We want to sell a twin-wheel swivel caster for office and gaming chairs whose wheels glow blue as the chair rolls. People buy five and swap out their old ones, so it has to go into the usual chair base socket, 11 mm bore with a flared mouth, made for 22 mm stems, by hand and without tools. It must come out the same way, but not drop out when the chair is lifted. Nobody will change batteries, charge it or look for a switch. I want light from a slow shuffle, 0.2 m/s, and from behind each wheel should always show a lamp, however it happens to be turned.

Each caster carries 45 kg, all of it on one wheel when it crosses a cable or a door sill. When somebody drops into the seat it can see four times the 45 kg for a moment. It must swing right round, with no more than 30 N of sideways push at the floor at full load. Keep it under 80 mm from floor to chair base, or the seat ends up too high, and under 75 mm wide. A set of five should weigh less than 2 kg. It lives indoors on hard floors and carpet, among dust and hair, and mustn't mark wood.

Plan for 100,000 casters a year, which is 20,000 sets. A set should sell for about 100 euro, so each caster can cost us 8 euro at most. We're a caster maker: we mould and assemble, and buy metal parts made to our drawings. Two limits from the shop: no moulded piece gets more than one machining set-up, and nothing on the line may need adjusting by feel.

# The design

**What one caster has to bear**

1. *Loads.* 45 kg is 441 N; I work with 500 N, and 2 kN for the drop into the seat. With everything on one wheel, 20 mm off the middle, the body is twisted by 500 N x 20 mm = 10 Nm.

**Where the post stands**

2. *In front of the wheels, down to axle height.* The post (barrel) holds the swivel and is 38.5 mm high. On top of 64 mm wheels it would put the chair about 106 mm up, against 80. With the wheels either side of it, the gap between them grows from 16 to about 29 mm and the caster to 77 mm, against 75. So the barrel stands ahead, with its back hollowed to clear the treads by 0.7 mm.

3. *A trail of 30 mm.* The barrel is 27.5 mm across, because it houses a 24 mm thrust bearing. At 22 mm of trail the hollows would leave only about 0.1 mm of wall beside the circlip's room. At 30 mm they leave 2.6 mm.

**A swivel that turns easily under a long lever**

4. *Weight and moment are taken apart.* The trail makes 500 N x 30 mm = 15 Nm. A 51100 thrust bearing takes the weight, with 0.25 mm of room all round so that it gets no side force. Two PTFE-lined bushes, 13.5 mm apart at their centres, take the moment: 15,000 / 13.5 = 1.1 kN each, or 11 MPa on the upper and 17 MPa on the lower. At a friction of 0.07 that is 1,111 x 0.07 x (5 + 4) mm = 0.7 Nm, a push of 23 N at the floor. A plain nylon face in place of the thrust bearing would add about 500 N x 0.2 x 7.5 mm = 0.75 Nm and take the push to nearly 50 N.

5. *Stem.* Boron steel, hardened. Its upper journal sees 15,000 / 97 mm³ = 155 MPa, and 557 MPa in the 1.8 kN drop; its hardness, not set yet, must allow for that. The 10.9 mm shank clears the socket. A polyurethane band, 11.4 mm free and hollow under its crown, does the gripping.

**Light without a cell**

6. *The magnet stands still and the coil turns.* The lamps turn with the wheel. A coil fixed to the axle would need sliding contacts to reach them, so coil, board and lamps all ride in the hub, round a 24-pole magnet clamped on the axle.

7. *One coil between two claw cups.* Separate wound cores for four lamps would mean 800,000 windings a year instead of 200,000; the cost aim decides this. Twelve teeth a cup give 3,200 turns x 25 µWb x 12 / 0.032 m = 30 V peak at 1 m/s. The flux is an estimate. Lamps and Schottky bridge need 3.0 V, which is reached at 0.1 m/s.

8. *Four lamps a wheel, 90° apart.* One is then always within 45° of the line of sight. Two could both stand edge-on.

**A wheel built outward from the generator**

9. *Radius.* Magnet 12, cups 18, board 20.5, hub recess 20.7, lamp pocket floor 22.7, cover 24.2, tread 32 mm. The thickest polyurethane is thus 7.8 mm. It is 82 Shore A, soft for wood floors, and clear so that the light gets out.

10. *A stack that is simply tightened.* Each M5 screw clamps cap, bearing ring, sleeve, bearing ring and shim against the axle's shoulder. The sleeve is 7.3 mm long and the shoulders between the outer rings are 7.0 mm apart, so the screw can't load the balls and nobody sets any play. On one wheel the axle's root sees 500 x 12 / 50 mm³ = 120 MPa.

11. *A welded lid.* At its inboard edge the hub's outside lies only 3.4 mm beyond the recess's radius, too little for screws outside the generator. An ultrasonic shear weld, 2 mm long on 43 mm, closes the hub all round and stops on a ledge that sets the bearing span.

**A body light enough for the set**

12. *Die-cast aluminium.* The body is roughly 18 cm³ and weighs 49 g. In glass-filled nylon, with a cored barrel, it would be 27 g lighter. But I estimate that a sound nylon barrel would reach its strength near 2 kN, and at about 1.2 kN if melt fronts met in the worst place. The drop into the seat is 1.8 kN, and a break can throw the sitter. In die-cast zinc the body would weigh about 70 g more and take the caster past 400 g. The barrel is solid round its bushes. The 12 mm web is cored by two cells, which leave cheeks of 3.4 to 4 mm and a whole underside. It runs into barrel and boss in coves, since cracks start in a casting's sharp corners.

**Making**

- Stem: cold-headed, turned in the grooves and neck, hardened, ground and chromed. Turned from 14.5 mm bar, more than half would be swarf.
- Axle and hub caps: cold-headed. The axle is ground at its bearing seats.
- Magnet sleeve: pressed and sintered, used at its sintered length.
- Pole cups: progressive die, one shape for both sides.
- Body: die-cast and painted, then machined in one set-up on a turning table. Both bush seats are drilled and reamed in line, the room for thrust bearing and dust cap is bored, and the axle's hole is reamed from the side.
- Hub and lid: moulded, with bearing seats to size at 21.95 mm.
- Bobbin: moulded round its pins, then wound.
- Covers, dust cap, band and rings: moulded.
- Tyre: moulded over the hub and its covers.
- LED boards: made and soldered in panels. Their lamps, bridge and resistors aren't drawn.

**Bought**

608 and 51100 bearings, bushes, washer, shims, circlip, screws, O-rings, magnets, terminal pins, wire and tape.

**Assembly**

1. Press four covers into each hub and mould the tyre over them.
2. Wind the bobbin, add the outer cup and the board, and solder.
3. Drop this into the hub, then the second cup, then the magnet on its sleeve.
4. Stretch the O-ring on the lid and weld the lid in. Then press in the inboard bearing, and after it the outboard one; pressed in earlier, the inboard one would be shaken by the weld.
5. Press the axle into the body, and the bushes into the barrel, lower one first.
6. Lay in thrust bearing and washer, and press in the dust cap. Slide in the stem with its band and rings; fit shim and circlip from below.
7. Slide on shims and wheels, add the caps and tighten the screws.

**Check against the brief**

- Socket: met in size, 10.9 x 22 mm for an 11 mm bore. Hand force to be tested; I estimate 60 to 145 N, against a caster weight of 3.7 N.
- 45 kg, also on one wheel: to be tested. One wheel alone is a load for sills and cables, not for all day.
- Four times 45 kg (1.8 kN): to be strengthened, then tested, and the weakest point. Each bush gets 1.8 kN x 30 / 13.5 = 4 kN. The barrel's two flanks beside the lower bush are at least 5.1 mm thick. Over the bush's 8 mm alone, without help from the wall above, they see 4,000 / (2 x 5.1 x 8) mm² = 49 MPa, and at the seat's edge about three times that, 150 MPa. The alloy begins to yield at about 140 MPa and breaks at about 240, so I estimate that the barrel breaks near 2.9 kN. The seat's edge thus already yields in the drop: a longer bush or thicker flanks must bring it below 140 MPa. Pores in the barrel's thick wall would lower its breaking load, and a break can throw the sitter, so cast bodies must be load-tested before release.
- Swing: all round, met, with the wheels' tops 7.5 mm below the chair's base. 30 N: 23 N worked out, to be tested.
- Height 71.5 mm against 80, width 64 mm against 75: met. Five casters are 1.91 kg as drawn, against 2: the 18 g a caster left must cover scatter and the undrawn lamps, solder and grease, so first samples must be weighed.
- Light at 0.2 m/s: 6 V open circuit against 3 V needed. Blue-tinted covers colour it. Brightness to be tested, at about 0.3 mA a lamp.
- A lamp always in view: one is always within 45°, by the spacing. Whether its light spreads that far through a 4.5 mm window is to be tested.
- Floor marks: to be tested.
- Dust: wheel bearings are sealed and the barrel's top is capped. The web's open cells will gather dust but lead to no bearing. The barrel is open below, where only the shim covers the lower bush, so hair there is to be tested, as in the 0.6 mm between boss and wheel bearings.
- One machining set-up, no adjusting: met.
- 8 euro: not costed; quotes must settle it before release. Headed steel, one winding a wheel, seats moulded to size and a weld instead of screws serve it. The cast and machined body probably costs more than a moulded one.

Trade-offs I accept: the long trail loads the bushes and the chair's socket. The stem's grooves and narrow tip leave two lower lands to bear on the socket, so a soft one may wear. That stays open: if trials show wear, a ring groove must go to widen the lands. The moulded bearing seats need tools tuned to size, and whether their 0.05 mm grip outlasts nylon's swelling and creep is to be tested. The dust cap's 0.08 mm grip is less than moulding scatter, though washer and collar trap it; crush ribs, not in the model yet, must take up the difference. A welded wheel can't be repaired.

design.py (build123d, millimetres) builds the pieces and their assembly, and ends with product, the parts list, where each made piece names the folder of its shop programs. Its other words: bodies: what moves as one, the first standing still; joins: how the copies of a body hold; joints: a tree, each at 0 in the pose drawn; flexible: thin and springy; rolls: how it runs on the floor; order: each copy with the way it comes from, and how far; show: about six seconds of the product at work; stands: false if it is held, hung or bolted down; mounted: what a wall, door or bench holds; along: threaded on before the wire is fixed; part_of: the larger machine; carries: the load of its use; yearly: how many are made in a year; spec: the ratings, loads, sizes and flows of such a product.

FILE: design.py
"""Light-up twin-wheel chair caster: each wheel carries a claw-pole generator and four lamps."""

import math

from build123d import *


RATED_LOAD = 500  # newtons a caster

# Wheel: z runs outward along the axle, from the middle of the tread
WHEEL_R = 32
WHEEL_X = 20  # middle of the caster to middle of a tread
TREAD_HALF, TREAD_RISE = 12, 14  # half axes of the tread's ellipse
FACE_Z = 10.8  # flat outer face
TREAD_R = WHEEL_R - TREAD_RISE
EDGE_ANGLE = math.degrees(math.asin(FACE_Z / TREAD_HALF))
RIM_R = TREAD_R + TREAD_RISE * math.cos(math.radians(EDGE_ANGLE))  # where tyre and hub meet

# Ball bearings: bore, outside, width
WHEEL_BEARING = (8, 22, 7)  # 608, sealed
SWIVEL_BEARING = (10, 24, 9)  # 51100 thrust bearing, greased, static rating 15.3 kN: it takes the weight
SWIVEL_BALL_D, SWIVEL_BALLS, SWIVEL_PITCH_R, SWIVEL_RING_H, SWIVEL_OUTER_BORE = 4.76, 10, 8.5, 3.2, 11
UPPER_BUSH, LOWER_BUSH = (10, 12, 10), (8, 10, 8)  # PTFE-lined, sold oversize for seats reamed H7: they take the offset's moment
WASHER = (10.5, 20, 2)  # ISO 7089 M10: it backs the thrust bearing's inner ring out beyond the balls' pitch circle
SEAT_GRIP = 0.05  # a bearing's seat is moulded this much under size, so that the ring can settle along it
PLUG_GRIP = 0.08  # a moulded piece is this much larger than the seat it is pressed into
SEAT_LEAD, SHOULDER, LIP = 0.2, 1, 0.8  # flare of a seat's mouth; width and thickness of its shoulder

# Body: z from the axle's height, y from the stem's axis
OFFSET = 30
BARREL_D, BARREL_BOTTOM, BARREL_TOP, BARREL_EDGE = 27.5, -1.5, 37, 0.8
BOSS_D, BOSS_RISE, BOSS_HALF = 17, 0.5, 7.9  # the boss is set high, for thick sides; only its underside shows
WEB_W = 12
WEB_OUTLINE = [(8, -1), (OFFSET, -5.3), (OFFSET + 4, 7.5), (8, 31)]
WEB_ROOT_R = 1.5  # the web runs into barrel and boss in coves, since cracks start in a casting's sharp corners
CELL_W, CELLS = 4, [(15.2, 20, 0.5), (23, 27.5, 5.8)]  # from y, to y, floor: the web is a box of two cells, against the twist of one wheel's load
TYRE_GAP = 0.7  # the barrel's back is hollowed to clear the treads
DUST_GAP = 0.3  # the dust cap lies flush in the barrel's top, and reaches in under the collar with this gap
SPIGOT_D, SPIGOT_H = 12.5, 2  # the stem stands on the washer over the swivel bearing
SWIVEL_Z = BARREL_TOP - SPIGOT_H - WASHER[2] - SWIVEL_BEARING[2]
SWIVEL_ROOM_D, DUST_SEAT_D = 24.5, 24.7  # clear of the swivel bearing, which takes no side force
JOURNAL_Z, REAM_DEPTH, REAM_LEAD = 1.5, UPPER_BUSH[2] + 1, 0.3  # the lower bush's foot; the upper bush's seat
CLIP_ROOM_D = 15
DRAFT, CAST_DRAFT, ROOT_R, RIB_T = 1, 1.5, 0.8, 1.6  # the web's cells have more draft, since cast aluminium shrinks hard on their cores

# Stem: heights from the collar's top; it fits the 11 x 22 socket of a chair base
STEM_D, STEM_H = 10.9, 22  # plated, it is still clear of the socket: only band and rings grip
COLLAR_D, COLLAR_H = 14.5, 2.5
CONE_D, CONE_H = 11.9, 2.5  # it enters the lead-in of the socket's mouth
GROOVE_D, GROOVE_Z, GROOVE_W = 8.1, (6.5, 11.5), 2
LAND_D, NECK_D, NECK_Z = 9.2, 7.8, (14.3, 19.8)  # the band lies in the neck, and its lip covers the land over the upper groove
TIP_D, TIP_RIM_Z, TIP_FLAT_D = 10.1, 20.4, 5
STEM_EDGE = 0.3
PIVOT_D, PIVOT_L, PIVOT_LEAD = (9.97, 7.97), 38.5, 0.5  # the journals are ground so; with their chrome they are 9.98 and 7.98, f7 in the bushes
PIVOT_STEP = (24, 27)  # the cone between them, under the collar
CLIP_D, CLIP_SLOT, CLIP_T = 7.6, 0.9, 0.8  # DIN 471 8 x 0.8
CLIP_PLAY = 0.3  # takes up the scatter of the barrel's shoulders

BAND_D, BAND_H, BAND_Z = 11.4, 6.3, 13.4  # this elastic sleeve presses on the socket with about 100 N
BAND_ENDS, BAND_CROWN = (10.4, 9.9), (2.1, 4)  # diameters below and above; heights of the crown
BAND_BLEND, BAND_LIP = 6, 1
BAND_RELIEF_D, BAND_RELIEF_Z = 8.4, (2.8, 3.8)  # hollow under the crown, so that it yields to a hand's push
RING_D, RING_CORD, RING_GAP = 11.2, 1.4, 40  # gap in degrees; the rings touch the bore only lightly

# Axle and what is clamped on it
AXLE_D, AXLE_HALF, AXLE_EDGE = 7.98, 28.5, 0.3  # with its zinc it is 7.99, g6 in the 608 bearings
AXLE_LEAD = 0.7  # wider than the air gap: it lifts the magnet off the teeth as the wheel slides on
AXLE_BORE, KNURL_D, KNURL_HALF = 10, 10.08, 8  # the shims lie on the knurl's shoulders and trap the boss
THREAD_D, THREAD_PITCH, THREAD_DEPTH, DRILL_DEPTH = 5, 0.8, 11, 14  # M5, tightened to 2 Nm on steel throughout
SCREW_L, SCREW_HEAD_D, SOCKET_AF, SOCKET_DEPTH = 12, 11.2, 3, 1.9  # ISO 10642
SHIM_D, SHIM_T = 14, 0.5  # DIN 988; a third lies between lower bush and circlip
CLIP_SEAT = BARREL_TOP - JOURNAL_Z + SHIM_T + CLIP_PLAY  # collar's underside to the circlip
SHOULDER_SPAN, SHOULDER_PLAY = 7, 0.3  # the wheel's shoulders are closer than the sleeve is long, so the screw never loads the balls
SLEEVE_D, SLEEVE_BORE, SLEEVE_L = 12.4, 8.1, SHOULDER_SPAN + SHOULDER_PLAY
MAGNET_D, MAGNET_L, MAGNET_BORE, MAGNET_FLATS, GLUE_PLAY = 24, 4.3, 20, 19, 0.1  # 0.4 clear of the lips at either end of that play
CAP_D, CAP_H, CAP_EDGE, CAP_UNDER_EDGE = 22, 2.2, 0.7, 0.3
STEP_D, STEP_H, CAP_BORE = 12, 0.4, 7.8  # the step bears on the inner ring only
INBOARD_Z = KNURL_HALF + SHIM_T - WHEEL_X
SLEEVE_Z = INBOARD_Z + WHEEL_BEARING[2]
ROTOR_Z, SHOULDER_Z, OUTBOARD_Z = SLEEVE_Z + SLEEVE_L / 2, SLEEVE_Z + SHOULDER_SPAN, SLEEVE_Z + SLEEVE_L
CAP_Z = OUTBOARD_Z + WHEEL_BEARING[2]

# Generator: it gives 30 V peak at 1 m/s, so the lamps light from 0.1 m/s
TEETH, TURNS, WIRE_D, COIL_OHMS, FLUX = 12, 3200, 0.05, 2700, 25e-6  # teeth a cup; peak flux in weber
VOLTS_A_SPEED = TURNS * FLUX * TEETH / (WHEEL_R / 1000)  # open circuit, peak volts at 1 m/s
LAMPS = 4
CHAIR_SPEED, LED_VOLTS, BRIDGE_VOLTS, SHARE_OHMS = 0.4, 2.7, 0.3, 100  # m/s; a Schottky bridge feeds all lamps, each through a resistor
LED_AMPS = (VOLTS_A_SPEED * CHAIR_SPEED - BRIDGE_VOLTS - LED_VOLTS) / (LAMPS * COIL_OHMS + SHARE_OHMS)
PIN_VOLTS = round(BRIDGE_VOLTS + LED_VOLTS + LED_AMPS * SHARE_OHMS, 2)  # what is left at the coil's pins

# Armature: two claw cups shut round a bobbin, whose pins carry the board; x runs between the pins
ARMATURE_W, ARMATURE_Z = SHOULDER_SPAN, SLEEVE_Z + SHOULDER_SPAN / 2
SHEET, BEND_R = 0.5, 0.3
KNEE = BEND_R + SHEET
AIR_GAP = 0.4
TOOTH_R, TOOTH_ROOT, TOOTH_TIP, TOOTH_H = MAGNET_D / 2 + AIR_GAP, 4, 1.2, ARMATURE_W - 2 * SHEET
TABS, TAB_R, TAB_W, TAB_H = 4, 18, 8, ARMATURE_W - SHEET  # each tab stands on an ear of the other cup, and closes the flux's path
TOOTH_ANGLE, TAB_ANGLE = 90 / TEETH, -90 / TABS  # so that a cup turned over interleaves with its twin
PLATE_BORE_R, PLATE_R = TOOTH_R + KNEE + SHEET, TAB_R - KNEE
PEG_HOLE, PEG_D, PEG_R, PEG_ANGLE, PEGS, PEG_L = 1.6, 1.5, 15.5, 45, 4, 3  # the long pegs pass cup and board, and centre and key them in the hub
BOBBIN_BORE_R, BOBBIN_R, BOBBIN_WALL = TOOTH_R + KNEE, PLATE_R, 0.8  # clear of the cups' bends
BOBBIN_W = ARMATURE_W - 2 * SHEET
COIL_W = BOBBIN_W - 2 * BOBBIN_WALL
COIL_R, LEAD_D, LEAD_SLOT = 17, 0.3, 1.2
PIN_W, PIN_L, PIN_X, PIN_Y = 0.8, 3, 19, 1.9
LUG_D = 2.8  # the lugs are moulded round the pins
LUG_H = BOBBIN_WALL + SHEET - LEAD_D  # the wire is wrapped on the pins between lug and board
BOARD_BORE_R, BOARD_R, BOARD_T, BOARD_PLAY, PIN_HOLE = 13.7, 20.5, 0.8, 0.2, 1.35
LED_R = 19.2  # side-looking lamps, in the gaps between the tabs

# Hub, lid and lamps
CROWN_R = 26  # the tyre bonds to the smooth crown, which holds it sideways; the lamps' pockets key it
CAP_ROOM_D = CAP_D + 1
RECESS_R = BOARD_R + BOARD_PLAY  # the generator drops in from the inboard face
LID_R, LID_PLAY, LEDGE_Z = 21.65, 0.05, -7.5  # the hub's mouth centres the lid, which is welded down to a ledge
WELD_BITE, WELD_L = 0.15, 2  # ultrasonic shear joint, drawn unmelted: the rim is 0.3 larger across than a step of the hub
TRAP_W, TRAP_L = 0.25, 1.2  # the melt runs into this gap ahead of the rim
ORING_BORE, ORING_CORD, ORING_SQUEEZE = 26.5, 2.65, 0.55  # ISO 3601; it clamps the armature, whose stack scatters by 0.2
ORING_ROOM_D = (26.7, 33.6)  # it is stretched on the lid's boss, in notches of the ribs
HUB_WALL, SEAT_BOSS_R, RIBS, PEG_BOSS_D = 2.5, 13.4, 12, 4
CUP_PLAY = 0.4  # the hub bears on the board and the lid on the O-ring, both clear of the cups
BOARD_Z = SHOULDER_Z + BOARD_T
WELD_R, WELD_Z = LID_R - WELD_BITE, LEDGE_Z - TRAP_L - WELD_L
ORING_Z = SLEEVE_Z - ORING_CORD + ORING_SQUEEZE  # the notches' floor
POCKET_L, POCKET_W, POCKET_CORNER, POCKET_R, POCKET_DRAFT = 16.6, 11.6, 1.8, 22.7, 2
WINDOW_L, WINDOW_W, WINDOW_CORNER = 7, 4.5, 1  # through the pocket's floor
COVER_H, COVER_PLAY, LENS_D, LENS_H = 1.5, 0.1, 4.5, 1.4
PLUG_H = 1.5  # the cover's plug is pressed into the window

BASE = (Align.CENTER, Align.CENTER, Align.MIN)
SLOPE = math.tan(math.radians(DRAFT))
AXLE = Axis((0, OFFSET, 0), (1, 0, 0))
ARMATURE = Pos(Z=ARMATURE_Z) * Rot(Z=PEG_ANGLE)
CUP_SEATS = [Pos(Z=-ARMATURE_W / 2), Pos(Z=ARMATURE_W / 2) * Rot(X=180)]
PIN_PLACES = [(PIN_X, -PIN_Y), (PIN_X, PIN_Y)]
LAMP_SEATS = [Rot(Z=k * 360 / LAMPS) * Plane((POCKET_R, 0, 0), x_dir=(0, 0, 1), z_dir=(1, 0, 0)).location for k in range(LAMPS)]


def make_stem():
    r, neck, land, e, upper, lower = STEM_D / 2, NECK_D / 2, LAND_D / 2, STEM_EDGE, PIVOT_D[0] / 2, PIVOT_D[1] / 2
    low, high = GROOVE_Z
    pivot = [(0, -PIVOT_L), (lower - PIVOT_LEAD, -PIVOT_L), (lower, PIVOT_LEAD - PIVOT_L),
             (lower, -CLIP_SEAT - CLIP_SLOT), (CLIP_D / 2, -CLIP_SEAT - CLIP_SLOT), (CLIP_D / 2, -CLIP_SEAT), (lower, -CLIP_SEAT),
             (lower, -PIVOT_STEP[1]), (upper, -PIVOT_STEP[0]), (upper, -SPIGOT_H), (SPIGOT_D / 2, -SPIGOT_H), (SPIGOT_D / 2, 0), (COLLAR_D / 2, 0)]
    shank = [(COLLAR_D / 2, -e), (COLLAR_D / 2 - e, 0), (CONE_D / 2, 0), (r, CONE_H),
             (r, low - e), (r - e, low), (r - e, low + GROOVE_W), (r, low + GROOVE_W + e),
             (r, high - e), (r - e, high), (r - e, high + GROOVE_W / 2), (land, high + GROOVE_W / 2),
             (land, NECK_Z[0]), (neck, NECK_Z[0]), (neck, NECK_Z[1]),
             (TIP_D / 2 - e, NECK_Z[1]), (TIP_D / 2, NECK_Z[1] + e), (TIP_D / 2, TIP_RIM_Z), (TIP_FLAT_D / 2, STEM_H), (0, STEM_H)]
    with BuildPart() as stem:
        with BuildSketch(Plane.XZ) as section:
            Polygon(*pivot, *[(x, COLLAR_H + z) for x, z in shank], align=None)
            fillet([section.vertices().sort_by_distance(root)[0] for root in ((upper, -SPIGOT_H), (SPIGOT_D / 2, 0))], e)
            with Locations([(GROOVE_D / 2, COLLAR_H + z + GROOVE_W / 2) for z in GROOVE_Z]):
                SlotOverall(2 * GROOVE_W, GROOVE_W, align=(Align.MIN, Align.CENTER), mode=Mode.SUBTRACT)
        revolve(axis=Axis.Z)
    return stem.part


def make_grip_band():
    relief = BAND_RELIEF_D / 2
    with BuildPart() as band:
        with BuildSketch(Plane.XZ) as section:
            Polygon((LAND_D / 2, 0), (BAND_ENDS[0] / 2, 0), (BAND_D / 2, BAND_CROWN[0]), (BAND_D / 2, BAND_CROWN[1]),
                    (BAND_ENDS[1] / 2, BAND_H), (NECK_D / 2, BAND_H), (NECK_D / 2, BAND_RELIEF_Z[1]), (relief, BAND_RELIEF_Z[0]),
                    (relief, BAND_LIP), (LAND_D / 2, BAND_LIP), align=None)
            fillet(section.vertices().group_by(Axis.X)[-1].sort_by(Axis.Y)[-1], BAND_BLEND)
        revolve(axis=Axis.Z)
    return band.part


def make_stem_ring():
    with BuildPart() as ring:
        with BuildSketch(Plane.XZ):
            with Locations(((RING_CORD - RING_D) / 2, 0)):
                Circle(RING_CORD / 2)
        revolve(axis=Axis((0, 0, 0), (0, 0, -1)), revolution_arc=360 - RING_GAP)
    return ring.part


def barrel_bore():
    """From below: room for the circlip, the seats of both bushes, the swivel bearing's room and the dust cap's seat."""
    clip, lower, upper, seat = CLIP_ROOM_D / 2, LOWER_BUSH[1] / 2, UPPER_BUSH[1] / 2, DUST_SEAT_D / 2
    step = SWIVEL_Z - REAM_DEPTH
    with BuildPart() as bore:
        with BuildSketch(Plane.XZ):
            Polygon((0, BARREL_BOTTOM), (clip + SLOPE * (JOURNAL_Z - BARREL_BOTTOM), BARREL_BOTTOM), (clip, JOURNAL_Z), (lower, JOURNAL_Z),
                    (lower, step - (upper - lower) / math.tan(math.radians(59))), (upper, step), (upper, SWIVEL_Z - REAM_LEAD),
                    (upper + REAM_LEAD, SWIVEL_Z), (SWIVEL_ROOM_D / 2, SWIVEL_Z), (seat, BARREL_TOP - SPIGOT_H),
                    (seat, BARREL_TOP - 2 * SEAT_LEAD), (seat + SEAT_LEAD, BARREL_TOP), (0, BARREL_TOP), align=None)
        revolve(axis=Axis.Z)
    return bore.part


def ribbed_ring(inner, outer, ribs):
    """The hollows between two round walls and their ribs, in plan."""
    with BuildSketch() as plan:
        Circle(outer)
        Circle(inner, mode=Mode.SUBTRACT)
        with PolarLocations(outer / 2, ribs):
            Rectangle(outer + 1, RIB_T, mode=Mode.SUBTRACT)
        fillet(plan.vertices(), ROOT_R)
    return plan.sketch


def treads(gap):
    """The room of both treads, with a gap round them."""
    with BuildPart() as room:
        with BuildSketch():
            with Locations((-WHEEL_X, OFFSET + TREAD_R), (WHEEL_X, OFFSET + TREAD_R)):
                Ellipse(TREAD_RISE + gap, TREAD_HALF + gap, rotation=-90)
        revolve(axis=AXLE)
    return room.part


def web_cells():
    """They are cored from above, so that the web's cheeks and its underside stay whole."""
    with BuildPart() as cells:
        for front, back, floor in CELLS:
            with BuildSketch(Plane.XY.offset(floor)):
                with Locations((0, (front + back) / 2)):
                    RectangleRounded(CELL_W, back - front, WEB_ROOT_R)
            extrude(amount=BARREL_TOP - floor, taper=-CAST_DRAFT)
            fillet(cells.edges().filter_by_position(Axis.Z, floor - ROOT_R, floor + ROOT_R), ROOT_R)
    return cells.part


def web_width():
    """The room between the web's cheeks, which flare into barrel and boss."""
    with BuildPart() as room:
        with BuildSketch(Plane.XY.offset(-BOSS_D)) as plan:
            Circle(BARREL_D / 2)
            Rectangle(WEB_W, OFFSET + BOSS_D, align=(Align.CENTER, Align.MIN))
            fillet(plan.vertices().filter_by_position(Axis.Y, 1, BARREL_D / 2), WEB_ROOT_R)
        extrude(amount=BOSS_D + BARREL_TOP)
        with BuildSketch(Plane((0, OFFSET, BOSS_RISE))) as section:
            Rectangle(BARREL_D, BOSS_D / 2, align=(Align.CENTER, Align.MIN))
            Rectangle(WEB_W, BOSS_D / 2 + 2 * WEB_ROOT_R, align=(Align.CENTER, Align.MIN))
            fillet(section.vertices().group_by(Axis.Y)[1].sort_by(Axis.X)[1:3], WEB_ROOT_R)
        revolve(axis=Axis((0, OFFSET, BOSS_RISE), (1, 0, 0)))
    return room.part


def make_body():
    width = web_width()
    with BuildPart() as web:
        with BuildSketch(Plane.YZ) as side:
            Polygon(*WEB_OUTLINE, align=None)
            with Locations((OFFSET, BOSS_RISE)):
                Circle(BOSS_D / 2)
            fillet(side.vertices().filter_by_position(Axis.X, BARREL_D / 2, OFFSET + BOSS_D / 4), 2 * WEB_ROOT_R)
        extrude(amount=BOSS_HALF, taper=DRAFT)
        mirror(about=Plane.YZ)
        add(width, mode=Mode.INTERSECT)
    with BuildPart() as body:
        with Locations((0, 0, BARREL_BOTTOM)):
            Cylinder(BARREL_D / 2, BARREL_TOP - BARREL_BOTTOM, rotation=(0, 0, 90), align=BASE)
        fillet(body.edges().filter_by(GeomType.CIRCLE), BARREL_EDGE)
        add(web.part)
        add([treads(TYRE_GAP), barrel_bore(), web_cells()], mode=Mode.SUBTRACT)
        with Locations(AXLE.location):
            Cylinder(AXLE_BORE / 2, 2 * BOSS_HALF, mode=Mode.SUBTRACT)
    return body.part


def make_dust_cap():
    """It shuts the barrel, and is caught between the washer below and the collar, which overlaps its lip."""
    with BuildPart() as cap:
        Cylinder((DUST_SEAT_D + PLUG_GRIP) / 2, SPIGOT_H, align=BASE)
        Cylinder(SWIVEL_BEARING[1] / 2 - SHOULDER, DUST_GAP, align=BASE, mode=Mode.SUBTRACT)
        with Locations((0, 0, SPIGOT_H)):
            CounterBoreHole(SPIGOT_D / 2 + DUST_GAP, COLLAR_D / 2 + DUST_GAP, DUST_GAP)
    return cap.part


def make_axle():
    core = (THREAD_D - THREAD_PITCH) / 2
    with BuildPart() as axle:
        with BuildSketch(Plane.XZ):
            Polygon((0, 0), (KNURL_D / 2, 0), (KNURL_D / 2, KNURL_HALF - AXLE_EDGE), (KNURL_D / 2 - AXLE_EDGE, KNURL_HALF),
                    (AXLE_D / 2, KNURL_HALF), (AXLE_D / 2, AXLE_HALF - AXLE_LEAD), (AXLE_D / 2 - AXLE_LEAD, AXLE_HALF),
                    (THREAD_D / 2 + AXLE_EDGE, AXLE_HALF), (THREAD_D / 2, AXLE_HALF - AXLE_EDGE),
                    (THREAD_D / 2, AXLE_HALF - THREAD_DEPTH), (core, AXLE_HALF - THREAD_DEPTH), (core, AXLE_HALF - DRILL_DEPTH),
                    (0, AXLE_HALF - DRILL_DEPTH - core / math.tan(math.radians(59))), align=None)
        revolve(axis=Axis.Z)
        mirror(about=Plane.XY)
    return axle.part


def make_axle_screw():
    r, head, lead = THREAD_D / 2, SCREW_HEAD_D / 2, THREAD_PITCH * 0.6
    with BuildPart() as screw:
        with BuildSketch(Plane.XZ):
            Polygon((0, -SCREW_L), (r - lead, -SCREW_L), (r, lead - SCREW_L), (r, r - head), (head, 0), (0, 0), align=None)
        revolve(axis=Axis.Z)
        with BuildSketch():
            RegularPolygon(SOCKET_AF / 2, 6, major_radius=False)
        extrude(amount=-SOCKET_DEPTH, mode=Mode.SUBTRACT)
    return screw.part


def cap_outline():
    """Radius and height, from the bore round the rim and down the countersink; z = 0 bears on the inner ring."""
    bore, rim, sink = CAP_BORE / 2, CAP_D / 2, SCREW_HEAD_D / 2
    return [(bore, 0), (STEP_D / 2, 0), (STEP_D / 2 + STEP_H, STEP_H), (rim - CAP_UNDER_EDGE, STEP_H), (rim, STEP_H + CAP_UNDER_EDGE),
            (rim, CAP_H - CAP_EDGE), (rim - CAP_EDGE, CAP_H), (sink, CAP_H), (bore, CAP_H - sink + bore)]

def make_hub_cap():
    with BuildPart() as cap:
        with BuildSketch(Plane.XZ):
            Polygon(*cap_outline(), align=None)
        revolve(axis=Axis.Z)
    return cap.part


def magnet_seat(play=0):
    with BuildSketch() as plan:
        Circle((MAGNET_BORE - play) / 2)
        Rectangle(MAGNET_D, MAGNET_FLATS - play, mode=Mode.INTERSECT)
    return plan.sketch


def make_magnet_sleeve():
    with BuildPart() as sleeve:
        extrude(magnet_seat(GLUE_PLAY), MAGNET_L / 2, both=True)
        Cylinder(SLEEVE_D / 2, SLEEVE_L)
        Hole(SLEEVE_BORE / 2)
    return sleeve.part


def make_magnet():
    with BuildPart() as magnet:
        Cylinder(MAGNET_D / 2, MAGNET_L)
        extrude(magnet_seat(), MAGNET_L, both=True, mode=Mode.SUBTRACT)
    return magnet.part

def claw(face_r, way, root_w, tip_w, height):
    """A finger bent up from a cup's plate. Its outer face lies at face_r; way is 1 at the rim and -1 in the bore."""
    foot = 2
    with BuildPart() as finger:
        with BuildSketch(Plane.XZ) as section:
            with Locations((face_r - way * foot, height)):
                Rectangle(2 * foot, 2 * height)
                fillet(section.vertices(), KNEE)
                RectangleRounded(2 * (foot - SHEET), 2 * (height - SHEET), BEND_R, mode=Mode.SUBTRACT)
            with Locations((face_r, 0)):
                Rectangle(2 * foot, 2 * height, mode=Mode.INTERSECT)
        extrude(amount=root_w / 2, both=True)
        with BuildSketch(Plane.YZ):
            Polygon((-root_w / 2, 0), (root_w / 2, 0), (root_w / 2, KNEE), (tip_w / 2, height), (-tip_w / 2, height), (-root_w / 2, KNEE), align=None)
        extrude(amount=face_r + foot, mode=Mode.INTERSECT)
    return finger.part


def make_pole_cup():
    tooth, tab = claw(TOOTH_R, -1, TOOTH_ROOT, TOOTH_TIP, TOOTH_H), claw(TAB_R, 1, TAB_W, TAB_W, TAB_H)
    with BuildPart() as cup:
        with BuildSketch():
            Circle(PLATE_R)
            Circle(PLATE_BORE_R, mode=Mode.SUBTRACT)
            with PolarLocations(TAB_R, TABS, -TAB_ANGLE):  # ears
                Rectangle(TAB_R - PEG_R, TAB_W, align=(Align.MAX, Align.CENTER))
            with PolarLocations(PEG_R, PEGS, PEG_ANGLE):
                Circle(PEG_HOLE / 2, mode=Mode.SUBTRACT)
        extrude(amount=SHEET)
        with PolarLocations(0, TEETH, TOOTH_ANGLE):
            add(tooth)
        with PolarLocations(0, TABS, TAB_ANGLE):
            add(tab)
    return cup.part


def make_bobbin():
    core, flange = BOBBIN_BORE_R + BOBBIN_WALL, Plane.XY.offset(COIL_W / 2)
    with BuildPart() as bobbin:
        Cylinder(BOBBIN_R, BOBBIN_W)
        with BuildSketch():
            Circle(BOBBIN_R)
            Circle(core, mode=Mode.SUBTRACT)
        extrude(amount=COIL_W / 2, both=True, mode=Mode.SUBTRACT)
        Hole(BOBBIN_BORE_R)
        with BuildSketch(flange):  # two lugs for the pins
            with Locations((PIN_X, 0)):
                Rectangle(PIN_X - PEG_R, 2 * PIN_Y + LUG_D / 2, align=(Align.MAX, Align.CENTER))
        extrude(amount=BOBBIN_WALL)
        with Locations(flange), Locations(PIN_PLACES):
            Cylinder(LUG_D / 2, LUG_H, align=BASE)
            Box(PIN_W, PIN_W, PIN_L, align=BASE, mode=Mode.SUBTRACT)
        with Locations((core, 0, COIL_W / 2)):  # the wire's ends leave between them
            Box(BOBBIN_R, LEAD_SLOT, LUG_H, align=(Align.MIN, Align.CENTER, Align.MIN), mode=Mode.SUBTRACT)
        for z, length in ((-ARMATURE_W / 2, SHEET), (BOBBIN_W / 2, PEG_L)):
            with BuildSketch(Plane.XY.offset(z)):
                with PolarLocations(PEG_R, PEGS, PEG_ANGLE):
                    Circle(PEG_D / 2)
            extrude(amount=length)
        chamfer(bobbin.edges().group_by(Axis.Z)[-1], LEAD_D)
    return bobbin.part


def make_coil():
    """The turns and the tape over them are drawn as one ring."""
    inner, low, high = BOBBIN_BORE_R + BOBBIN_WALL, (BOBBIN_W - LEAD_D) / 2 - 0.1, (ARMATURE_W - LEAD_D) / 2
    with BuildPart() as coil:
        Cylinder(COIL_R, COIL_W)
        Hole(inner)
        for side, r in ((-1, inner + LEAD_D), (1, COIL_R - LEAD_D)):  # start and finish run out through the slot, each round its pin
            y, pin = side * LEAD_D, (PIN_X, side * PIN_Y, high)
            path = [Vector(p) for p in ((r, y, 0), (r, y, low), (PIN_X, y, low), (PIN_X, y, high), pin)]
            for a, b in zip(path, path[1:]):
                with Locations((a + b) / 2):
                    Box(*(abs(size) + LEAD_D for size in b - a))
            with Locations(pin):
                Box(PIN_W + 2 * LEAD_D, PIN_W + 2 * LEAD_D, LEAD_D)
                Box(PIN_W, PIN_W, PIN_L, mode=Mode.SUBTRACT)
    return coil.part


def make_terminal_pin():
    with BuildPart() as pin:
        Box(PIN_W, PIN_W, PIN_L, align=BASE)
    return pin.part


def make_led_board():
    with BuildPart() as board:
        with BuildSketch():
            Circle(BOARD_R)
            Circle(BOARD_BORE_R, mode=Mode.SUBTRACT)
            with PolarLocations(PEG_R, PEGS, PEG_ANGLE):
                Circle((PEG_D + BOARD_PLAY) / 2, mode=Mode.SUBTRACT)
            with Locations(PIN_PLACES):
                Circle(PIN_HOLE / 2, mode=Mode.SUBTRACT)
        extrude(amount=BOARD_T)
    return board.part


def drum():
    """The hub's outside, before it is cored."""
    with BuildPart() as solid:
        with BuildSketch(Plane.XZ):
            with BuildLine():
                Polyline((RIM_R, FACE_Z), (0, FACE_Z), (0, -TREAD_HALF), (TREAD_R, -TREAD_HALF))
                TangentArc((TREAD_R, -TREAD_HALF), (RIM_R, -FACE_Z), tangent=(1, 0))
                ThreePointArc((RIM_R, -FACE_Z), (CROWN_R, 0), (RIM_R, FACE_Z))
            make_face()
        revolve(axis=Axis.Z)
    return solid.part


def pocket(height, play=0):
    """A lamp's pocket, from its floor outward."""
    with BuildPart() as room:
        with BuildSketch():
            RectangleRounded(POCKET_L - 2 * play, POCKET_W - 2 * play, POCKET_CORNER - play)
        extrude(amount=height, taper=-POCKET_DRAFT)
    return room.part


def window(depth, grip=0):
    """The opening in a pocket's floor, from there inward."""
    with BuildPart() as room:
        with BuildSketch():
            RectangleRounded(WINDOW_L + grip, WINDOW_W + grip, WINDOW_CORNER + grip / 2)
        extrude(amount=-depth, taper=DRAFT)
    return room.part


def crown():
    """The hub's outside, with the lamps' pockets."""
    pockets = [place * pocket(WHEEL_R - POCKET_R) for place in LAMP_SEATS]
    with BuildPart() as solid:
        add(drum())
        add(pockets, mode=Mode.SUBTRACT)
    return solid.part


def shoulder(z, way, clear=0):
    """A 608 seat's floor at z, and its lip, which reaches into the armature; way points to the seat's mouth."""
    seat, nose = (WHEEL_BEARING[1] - SEAT_GRIP) / 2, MAGNET_D / 2 + AIR_GAP / 2
    return [(seat, z + way * (WHEEL_BEARING[2] - 2 * SEAT_LEAD)), (seat, z), (seat - SHOULDER, z), (seat - SHOULDER, z - way * LIP),
            (nose, z - way * LIP), (nose, z + way * clear)]


def make_hub():
    hollows, windows = ribbed_ring(SEAT_BOSS_R, RECESS_R, RIBS), [place * window(2 * PLUG_H) for place in LAMP_SEATS]
    with BuildPart() as hub:
        add(crown())
        with BuildSketch(Plane.XZ):  # the outboard seat and the generator's recess
            Polygon((0, FACE_Z), (CAP_ROOM_D / 2 + SLOPE * (FACE_Z - CAP_Z), FACE_Z), (CAP_ROOM_D / 2, CAP_Z), *shoulder(SHOULDER_Z, 1, CUP_PLAY),
                    (SEAT_BOSS_R, SHOULDER_Z + CUP_PLAY), (SEAT_BOSS_R, BOARD_Z), (RECESS_R, BOARD_Z),
                    (RECESS_R + SLOPE * (BOARD_Z - LEDGE_Z), LEDGE_Z), (WELD_R, LEDGE_Z), (WELD_R, WELD_Z),
                    (LID_R + LID_PLAY, WELD_Z - WELD_BITE), (LID_R + LID_PLAY, -TREAD_HALF), (0, -TREAD_HALF), align=None)
        revolve(axis=Axis.Z, mode=Mode.SUBTRACT)
        extrude(Pos(Z=BOARD_Z) * hollows, FACE_Z - HUB_WALL - BOARD_Z, taper=DRAFT, mode=Mode.SUBTRACT)
        with Locations((0, 0, BOARD_Z)), PolarLocations(PEG_R, PEGS):
            Cone(PEG_BOSS_D / 2, PEG_BOSS_D / 2 + SLOPE * (FACE_Z - BOARD_Z), FACE_Z - HUB_WALL - BOARD_Z, align=BASE)
            Cylinder(PEG_HOLE / 2, PEG_L, align=BASE, mode=Mode.SUBTRACT)
        add(windows, mode=Mode.SUBTRACT)
    return hub.part


def make_hub_lid():
    """It carries the inboard bearing, and its ribs press the O-ring on the armature."""
    nose, ribs, inner, outer = WELD_R - TRAP_W, SLEEVE_Z - CUP_PLAY, ORING_ROOM_D[0] / 2, ORING_ROOM_D[1] / 2
    hollows, outside = ribbed_ring(SEAT_BOSS_R, LID_R - HUB_WALL, RIBS), drum()
    with BuildPart() as lid:
        with BuildSketch(Plane.XZ):
            Polygon((WHEEL_BEARING[1] / 2 + SEAT_LEAD, -TREAD_HALF), *shoulder(SLEEVE_Z, -1, CUP_PLAY), (inner, ribs), (inner, ORING_Z),
                    (outer, ORING_Z), (outer, ribs), (RECESS_R - SEAT_LEAD, ribs), (RECESS_R, LEDGE_Z), (nose, LEDGE_Z),
                    (nose, LEDGE_Z - TRAP_L), (LID_R, LEDGE_Z - TRAP_L), (LID_R, -TREAD_HALF), align=None)
        revolve(axis=Axis.Z)
        add(outside, mode=Mode.INTERSECT)
        extrude(Pos(Z=SLEEVE_Z) * hollows, HUB_WALL - TREAD_HALF - SLEEVE_Z, taper=DRAFT, mode=Mode.SUBTRACT)
    return lid.part


def make_pressure_ring():
    with BuildPart() as ring:
        Torus((ORING_BORE + ORING_CORD) / 2, ORING_CORD / 2)
    return ring.part


def cover_outside(play=0):
    lens_r = (LENS_D**2 / 4 + LENS_H**2) / (2 * LENS_H)
    with BuildPart() as solid:
        add(pocket(COVER_H, play))
        with BuildSketch(Plane.XZ):
            with Locations((0, COVER_H + LENS_H - lens_r)):
                Circle(lens_r)
            with Locations((0, COVER_H)):
                Rectangle(lens_r, LENS_H, align=Align.MIN, mode=Mode.INTERSECT)
        revolve(axis=Axis.Z)
    return solid.part


def make_led_cover():
    """Its plug takes the lamp's light to the lens; its plate bears the tread, and shuts the window against the tyre's melt."""
    with BuildPart() as cover:
        add(cover_outside(COVER_PLAY))
        add(window(PLUG_H, PLUG_GRIP))
    return cover.part


def lit_hub():
    """The hub with its covers, as it stands in the tyre's mould; a steel plug fills its recess and bears the rim."""
    with BuildPart() as solid:
        add(crown())
        add([place * cover_outside() for place in LAMP_SEATS])
    return solid.part


def tread():
    """The wheel's outside, between the hub's two edges."""
    with BuildPart() as solid:
        with BuildSketch(Plane.XZ):
            with Locations((TREAD_R, 0)):
                Ellipse(TREAD_RISE, TREAD_HALF)
            with Locations((RIM_R, 0)):
                Rectangle(TREAD_RISE, 2 * TREAD_HALF, align=(Align.MIN, Align.CENTER), mode=Mode.INTERSECT)
            Rectangle(RIM_R, 2 * FACE_Z, align=(Align.MIN, Align.CENTER))
        revolve(axis=Axis.Z)
    return solid.part


def make_tyre():
    with BuildPart() as tyre:
        add([tread(), drum()])
        add(lit_hub(), mode=Mode.SUBTRACT)  # it fills the lamps' pockets, over the covers
    return tyre.part


def make_inner_ring(bore, outside, width):
    with BuildPart() as ring:
        Cylinder(bore / 2 + 0.16 * (outside - bore), width, align=BASE)
        Hole(bore / 2)
        chamfer(ring.edges().filter_by(GeomType.CIRCLE).group_by(SortBy.RADIUS)[0], 0.3)
    return ring.part


def make_outer_ring(bore, outside, width):
    """With its balls and its seals, which lie below the faces."""
    land = 0.16 * (outside - bore)
    with BuildPart() as ring:
        Cylinder(outside / 2, width, align=BASE)
        Hole(bore / 2 + land + 0.05)
        with Locations((0, 0, 0), (0, 0, width)):
            Cylinder(outside / 2 - land, 0.6, mode=Mode.SUBTRACT)
    return ring.part


def make_swivel_outer_ring():
    """The thrust bearing's housing washer, with its balls and their cage."""
    with BuildPart() as ring:
        Cylinder(SWIVEL_BEARING[1] / 2, SWIVEL_RING_H, align=BASE)
        with Locations((0, 0, SWIVEL_BEARING[2] / 2)):
            Cylinder(SWIVEL_PITCH_R + 0.6 * SWIVEL_BALL_D, SWIVEL_BALL_D / 3)
            with PolarLocations(SWIVEL_PITCH_R, SWIVEL_BALLS):
                Sphere(SWIVEL_BALL_D / 2)
        Hole(SWIVEL_OUTER_BORE / 2)
    return ring.part


def make_swivel_inner_ring():
    """Its shaft washer."""
    with BuildPart() as ring:
        with Locations((0, 0, SWIVEL_BEARING[2] - SWIVEL_RING_H)):
            Cylinder(SWIVEL_BEARING[1] / 2 - 0.1, SWIVEL_RING_H, align=BASE)
            Hole(SWIVEL_BEARING[0] / 2)
        with Locations((0, 0, SWIVEL_BEARING[2] / 2)):
            Torus(SWIVEL_PITCH_R, SWIVEL_BALL_D / 2 + 0.02, mode=Mode.SUBTRACT)
    return ring.part


def make_bush(bore, outside, length):
    """Its joint lies to the side, out of the load's way."""
    with BuildPart() as bush:
        Cylinder(outside / 2, length, align=BASE)
        Hole(bore / 2)
        chamfer(bush.edges().filter_by(GeomType.CIRCLE), 0.2)
        Box(outside, 0.2, length, align=(Align.MIN, Align.CENTER, Align.MIN), mode=Mode.SUBTRACT)
    return bush.part


def make_washer():
    with BuildPart() as washer:
        Cylinder(WASHER[1] / 2, WASHER[2], align=BASE)
        Hole(WASHER[0] / 2)
    return washer.part


def make_shim():
    with BuildPart() as shim:
        Cylinder(SHIM_D / 2, SHIM_T, align=BASE)
        Hole(WHEEL_BEARING[0] / 2 + 0.03)
    return shim.part


def make_circlip():
    inner, back, lug, lug_w, gap, eye = CLIP_D / 2, 1.5, 3.2, 2.4, 1.9, 1.2
    across = (gap + lug_w) / 2
    with BuildPart() as clip:
        with BuildSketch() as flat:
            with Locations((0, 0.2 * back)):
                Circle(inner + 0.8 * back)
            with Locations((-across, -0.6 * inner), (across, -0.6 * inner)):
                Rectangle(lug_w, inner + lug, align=(Align.CENTER, Align.MAX))
            Circle(inner + lug, mode=Mode.INTERSECT)
            Circle(inner, mode=Mode.SUBTRACT)
            Rectangle(gap, inner + 2 * lug, align=(Align.CENTER, Align.MAX), mode=Mode.SUBTRACT)
            fillet(flat.vertices(), 0.15 * back)
            down = math.sqrt((inner + lug - eye) ** 2 - across**2)
            with Locations((-across, -down), (across, -down)):
                Circle(eye / 2, mode=Mode.SUBTRACT)
        extrude(amount=CLIP_T)
    return clip.part


if __name__ == "__main__":
    level = Pos(Z=WHEEL_R)
    collar, swivel = level * Pos(Z=BARREL_TOP + COLLAR_H), level * Pos(Z=SWIVEL_Z)
    wheels = [Plane((side * WHEEL_X, OFFSET, WHEEL_R), x_dir=(0, 0, -side), z_dir=(side, 0, 0)).location for side in (-1, 1)]
    bearings = [wheel * Pos(Z=z) for wheel in wheels for z in (INBOARD_Z, OUTBOARD_Z)]
    armatures = [wheel * ARMATURE for wheel in wheels]
    ring, shim, screw, cap = make_stem_ring(), make_shim(), make_axle_screw(), make_hub_cap()
    sleeve, magnet, inner, outer = make_magnet_sleeve(), make_magnet(), make_inner_ring(*WHEEL_BEARING), make_outer_ring(*WHEEL_BEARING)
    cup, bobbin, coil, pin, board = make_pole_cup(), make_bobbin(), make_coil(), make_terminal_pin(), make_led_board()
    hub, lid, pressure_ring, cover, tyre = make_hub(), make_hub_lid(), make_pressure_ring(), make_led_cover(), make_tyre()
    assembly = Compound(children=[
        level * Pos(Z=BARREL_TOP) * make_stem(),  # Stem-1
        collar * Pos(Z=BAND_Z) * make_grip_band(),  # Grip band-1
        *[collar * Pos(Z=z + GROOVE_W / 2) * ring for z in GROOVE_Z],  # Stem ring
        level * Pos(Z=BARREL_TOP - SPIGOT_H) * make_dust_cap(),  # Dust cap-1
        swivel * Pos(Z=SWIVEL_BEARING[2]) * make_washer(),  # Washer-1
        swivel * make_swivel_inner_ring(),  # Swivel bearing inner ring-1
        swivel * make_swivel_outer_ring(),  # Swivel bearing outer ring-1
        swivel * Pos(Z=-UPPER_BUSH[2]) * make_bush(*UPPER_BUSH),  # Upper bush-1
        level * Pos(Z=JOURNAL_Z) * make_bush(*LOWER_BUSH),  # Lower bush-1
        level * Pos(Z=BARREL_TOP - CLIP_SEAT - CLIP_T) * make_circlip(),  # Circlip-1
        level * make_body(),  # Body-1
        level * Pos(Y=OFFSET) * Rot(Y=90) * make_axle(),  # Axle-1
        *[wheel * Pos(Z=INBOARD_Z - SHIM_T) * shim for wheel in wheels],  # Shim
        level * Pos(Z=BARREL_TOP - CLIP_SEAT) * shim,  # Shim-3
        *[place * inner for place in bearings],  # Wheel bearing inner ring
        *[place * outer for place in bearings],  # Wheel bearing outer ring
        *[wheel * Pos(Z=ROTOR_Z) * sleeve for wheel in wheels],  # Magnet sleeve
        *[wheel * Pos(Z=ROTOR_Z) * magnet for wheel in wheels],  # Magnet
        *[wheel * Pos(Z=CAP_Z) * cap for wheel in wheels],  # Hub cap
        *[wheel * Pos(Z=CAP_Z + CAP_H) * screw for wheel in wheels],  # Axle screw
        *[place * bobbin for place in armatures],  # Bobbin
        *[place * coil for place in armatures],  # Coil
        *[place * Pos(x, y, COIL_W / 2) * pin for place in armatures for x, y in PIN_PLACES],  # Terminal pin
        *[place * seat * cup for place in armatures for seat in CUP_SEATS],  # Pole cup
        *[place * CUP_SEATS[1] * Pos(Z=-BOARD_T) * board for place in armatures],  # LED board
        *[wheel * hub for wheel in wheels],  # Hub
        *[wheel * lid for wheel in wheels],  # Hub lid
        *[wheel * Pos(Z=(ORING_Z + SLEEVE_Z) / 2) * pressure_ring for wheel in wheels],  # Pressure ring
        *[wheel * seat * cover for wheel in wheels for seat in LAMP_SEATS],  # LED cover
        *[wheel * tyre for wheel in wheels],  # Tyre
    ])


def wheel_copies(n):
    """All that turns with wheel n."""
    return ([f"{name}-{n}" for name in ("Hub", "Hub lid", "Pressure ring", "Tyre", "Bobbin", "Coil", "LED board")]
            + [f"{name}-{k}" for name in ("Pole cup", "Terminal pin", "Wheel bearing outer ring") for k in (2 * n - 1, 2 * n)]
            + [f"LED cover-{k}" for k in lamp_numbers(n)])


def lamp_numbers(n):
    return range((n - 1) * LAMPS + 1, n * LAMPS + 1)


def wheel_joins(n):
    joins = [[f"Tyre-{n}", f"Hub-{n}", "overmould"], [f"Hub lid-{n}", f"Hub-{n}", "weld"],  # ultrasonic, all round
             [f"Wheel bearing outer ring-{2 * n - 1}", f"Hub lid-{n}", "press"], [f"Wheel bearing outer ring-{2 * n}", f"Hub-{n}", "press"],
             [f"Coil-{n}", f"Bobbin-{n}", "linked"], [f"Magnet-{n}", f"Magnet sleeve-{n}", "glue"],
             [f"Axle screw-{n}", "Axle-1", "glue"]]  # thread lock
    for k in lamp_numbers(n):
        joins += [[f"LED cover-{k}", f"Hub-{n}", "press"], [f"Tyre-{n}", f"LED cover-{k}", "overmould"]]
    for k in (2 * n - 1, 2 * n):
        joins += [[f"{name}-{n}", f"Terminal pin-{k}", how] for name, how in (("Bobbin", "overmould"), ("Coil", "solder"), ("LED board", "solder"))]
    return joins

def wheel_steps(n, side):
    """Wheel n gets its tyre, then its generator, lid and bearings; it is slid on the axle and screwed fast."""
    out, inward = [side, 0, 0], [-side, 0, 0]
    radial = [[0, round(math.sin(2 * math.pi * k / LAMPS)), -side * round(math.cos(2 * math.pi * k / LAMPS))] for k in range(LAMPS)]
    return [
        {"group": f"rotor {n}", "steps": [{"put": [f"Magnet sleeve-{n}"]}, {"put": [f"Magnet-{n}"], "from": out, "travel": 10}]},
        {"group": f"armature {n}", "steps": [
            {"put": [f"Bobbin-{n}"]},
            {"put": [f"Terminal pin-{2 * n - 1}", f"Terminal pin-{2 * n}"], "from": out, "travel": 6},  # they stand in the bobbin's mould
            {"put": [f"Coil-{n}"], "in_place": "wound"},
            {"put": [f"Pole cup-{2 * n}"], "from": out, "travel": 12},
            {"put": [f"LED board-{n}"], "from": out, "travel": 6}]},
        {"group": f"lid {n}", "steps": [{"put": [f"Hub lid-{n}"]}, {"put": [f"Pressure ring-{n}"], "from": out, "travel": 8}]},
        {"group": f"wheel {n}", "steps": [
            {"put": [f"Hub-{n}"]},
            *[{"put": [f"LED cover-{k}"], "from": way, "travel": 8} for k, way in zip(lamp_numbers(n), radial)],
            {"put": [f"Tyre-{n}"], "from": out, "travel": 25},
            {"put": [f"@armature {n}"], "from": inward, "travel": 20},
            {"put": [f"Pole cup-{2 * n - 1}"], "from": inward, "travel": 18},
            {"put": [f"@rotor {n}"], "from": inward, "travel": 18},
            {"put": [f"@lid {n}"], "from": inward, "travel": 12},
            {"put": [f"Wheel bearing {ring} ring-{2 * n - 1}" for ring in ("inner", "outer")], "from": inward, "travel": 12},  # to its shoulder
            {"put": [f"Wheel bearing {ring} ring-{2 * n}" for ring in ("inner", "outer")], "from": out, "travel": 12}]},  # by both rings, to the sleeve
        {"put": [f"Shim-{n}"], "from": out, "travel": 25},
        {"put": [f"@wheel {n}"], "from": out, "travel": 25},
        {"put": [f"Hub cap-{n}"], "from": out, "travel": 8},
        {"put": [f"Axle screw-{n}"], "from": out, "travel": 15},
    ]


product = {
    "name": "Light-up twin-wheel chair caster",
    "yearly": 100000,
    "pieces": {
        "Stem": {"folder": "stem", "material": "bolt steel 23MnB4", "finish": "chrome"},
        "Grip band": {"folder": "grip_band", "material": "TPU", "finish": "white plastic"},
        "Stem ring": {"folder": "stem_ring", "material": "PA6", "finish": "white plastic", "flexible": True},
        "Body": {"folder": "body", "material": "die-cast aluminium AlSi9Cu3", "finish": "black paint"},
        "Dust cap": {"folder": "dust_cap", "material": "PA6", "finish": "black plastic"},

        "Axle": {"folder": "axle", "material": "cold-heading steel C10C", "finish": "zinc steel",
                 "threads": [{"male": False, "d": THREAD_D, "pitch": THREAD_PITCH, "from": [0, 0, s * AXLE_HALF], "to": [0, 0, s * (AXLE_HALF - THREAD_DEPTH)]} for s in (-1, 1)]},
        "Hub cap": {"folder": "hub_cap", "material": "cold-heading steel C10C", "finish": "blackened steel"},
        "Magnet sleeve": {"folder": "magnet_sleeve", "material": "sintered steel", "finish": "blackened steel"},
        "Bobbin": {"folder": "bobbin", "material": "PBT-GF30", "finish": "white plastic"},
        "Pole cup": {"folder": "pole_cup", "material": "steel DC01", "finish": "tin"},
        "Hub": {"folder": "hub", "material": "PA6-GF30", "finish": "black plastic"},
        "Hub lid": {"folder": "hub_lid", "material": "PA6-GF30", "finish": "black plastic"},
        "LED board": {"folder": "led_board", "material": "FR4", "finish": "black mask"},
        "LED cover": {"folder": "led_cover", "material": "PC", "finish": "#6fa8ff clear plastic"},
        "Tyre": {"folder": "tyre", "material": "TPU", "finish": "#70767e clear plastic"},
        "Swivel bearing inner ring": {"bought": "51100 thrust bearing, 10 x 24 x 9", "material": "bearing steel 100Cr6", "finish": "ground steel", "grams": 7.6},
        "Swivel bearing outer ring": {"bought": "51100 thrust bearing, 10 x 24 x 9", "material": "bearing steel 100Cr6", "finish": "ground steel", "grams": 12.4},
        "Upper bush": {"bought": "wrapped composite bush 10 x 12 x 10", "material": "mild steel strip with sintered bronze and PTFE lining", "finish": "tin-plated steel", "grams": 2.6},
        "Lower bush": {"bought": "wrapped composite bush 8 x 10 x 8", "material": "mild steel strip with sintered bronze and PTFE lining", "finish": "tin-plated steel", "grams": 1.7},
        "Washer": {"bought": "ISO7089 M10"},
        "Pressure ring": {"bought": f"ORING {ORING_BORE}x{ORING_CORD}", "material": "rubber NBR"},
        "Wheel bearing inner ring": {"bought": "BEARING 608"},
        "Wheel bearing outer ring": {"bought": "BEARING 608"},
        "Axle screw": {"bought": f"ISO10642 M{THREAD_D}x{SCREW_L}", "finish": "blackened steel"},
        "Circlip": {"bought": "shaft circlip DIN 471 8 x 0.8, groove 7.6 x 0.9", "material": "spring steel", "finish": "blackened spring steel", "grams": 0.2},
        "Shim": {"bought": "shim ring 8 x 14 x 0.5, steel, DIN 988", "material": "steel strip, cold rolled", "finish": "steel", "grams": 0.4},
        "Magnet": {"bought": f"bonded neodymium ring magnet {MAGNET_D} x {MAGNET_BORE} x {MAGNET_L} with two flats, {2 * TEETH} poles round the rim",
                   "material": "bonded neodymium", "finish": "dark grey paint", "grams": 3.7},
        "Terminal pin": {"bought": f"square solder pin {PIN_W} x {PIN_W} x {PIN_L}, tinned brass", "material": "brass", "finish": "tin", "grams": 0.02},
        # Only wire and tape are bought: the maker winds them on the bobbin
        "Coil": {"bought": f"enamelled copper wire {WIRE_D}, {TURNS} turns, {COIL_OHMS} ohm, taped", "material": "copper", "finish": "copper", "grams": 5.7},
    },
    "bodies": {
        "stem": ["Stem-1", "Grip band-1", "Stem ring-1", "Stem ring-2", "Washer-1", "Swivel bearing inner ring-1", "Shim-3", "Circlip-1"],
        "fork": ["Body-1", "Axle-1", "Swivel bearing outer ring-1", "Upper bush-1", "Lower bush-1", "Dust cap-1",
                 *[f"{name}-{n}" for name in ("Shim", "Magnet sleeve", "Magnet", "Hub cap", "Axle screw") for n in (1, 2)],
                 *[f"Wheel bearing inner ring-{k}" for k in (1, 2, 3, 4)]],
        "left wheel": wheel_copies(1),
        "right wheel": wheel_copies(2),
    },
    "joins": [
        *[[copy, "Stem-1", "snap"] for copy in ("Grip band-1", "Stem ring-1", "Stem ring-2", "Circlip-1")],
        *[[copy, "Body-1", "press"] for copy in ("Axle-1", "Upper bush-1", "Lower bush-1", "Dust cap-1")],
        *wheel_joins(1), *wheel_joins(2),
    ],
    "joints": [
        {"name": "swivel", "type": "hinge", "on": "stem", "moves": "fork", "at": [0, 0, WHEEL_R + SWIVEL_Z], "axis": [0, 0, 1]},
        {"name": "left", "type": "hinge", "on": "fork", "moves": "left wheel", "at": [-WHEEL_X, OFFSET, WHEEL_R], "axis": [1, 0, 0]},
        {"name": "right", "type": "hinge", "on": "fork", "moves": "right wheel", "at": [WHEEL_X, OFFSET, WHEEL_R], "axis": [1, 0, 0]},
    ],
    "rolls": {"along": [0, -1, 0], "wheels": [["left", "Tyre-1"], ["right", "Tyre-2"]]},
    "order": [
        {"put": ["Body-1"]},
        {"put": ["Axle-1"], "from": [1, 0, 0], "travel": 45},
        {"put": ["Lower bush-1"], "from": [0, 0, 1], "travel": 40},
        {"put": ["Upper bush-1"], "from": [0, 0, 1], "travel": 28},
        {"put": [f"Swivel bearing {part}-1" for part in ("inner ring", "outer ring")], "from": [0, 0, 1], "travel": 18},  # packed with grease
        {"put": ["Washer-1"], "from": [0, 0, 1], "travel": 10},
        {"put": ["Dust cap-1"], "from": [0, 0, 1], "travel": 8},
        {"group": "stem", "steps": [
            {"put": ["Stem-1"]},
            {"put": ["Stem ring-1"], "from": [0, 0, 1], "travel": 20},
            {"put": ["Stem ring-2"], "from": [0, 0, 1], "travel": 15},
            {"put": ["Grip band-1"], "from": [0, 0, 1], "travel": 12}]},
        {"put": ["@stem"], "from": [0, 0, 1], "travel": 42},
        {"put": ["Shim-3"], "from": [0, 0, -1], "travel": 12},
        {"put": ["Circlip-1"], "from": [0, 0, -1], "travel": 12},
        *wheel_steps(1, -1), *wheel_steps(2, 1),
    ],
    "show": [
        {"light": True, "seconds": 0.2},
        {"move": {"roll": 500}, "seconds": 1.8},
        {"move": {"swivel": 360}, "seconds": 2},
        {"move": {"roll": 1300}, "seconds": 2, "steady": True},
    ],
    "stands": False,
    "mounted": ["Stem-1"],
    "part_of": "office chair",
    "carries": [{"on": ["Tyre-1", "Tyre-2"], "newtons": RATED_LOAD, "way": [0, 0, 1]}],
    "spec": {"size": [64, 76, 93.5], "grams": 382, "volts": PIN_VOLTS},  # the volts alternate: this is their peak with the lamps lit
}
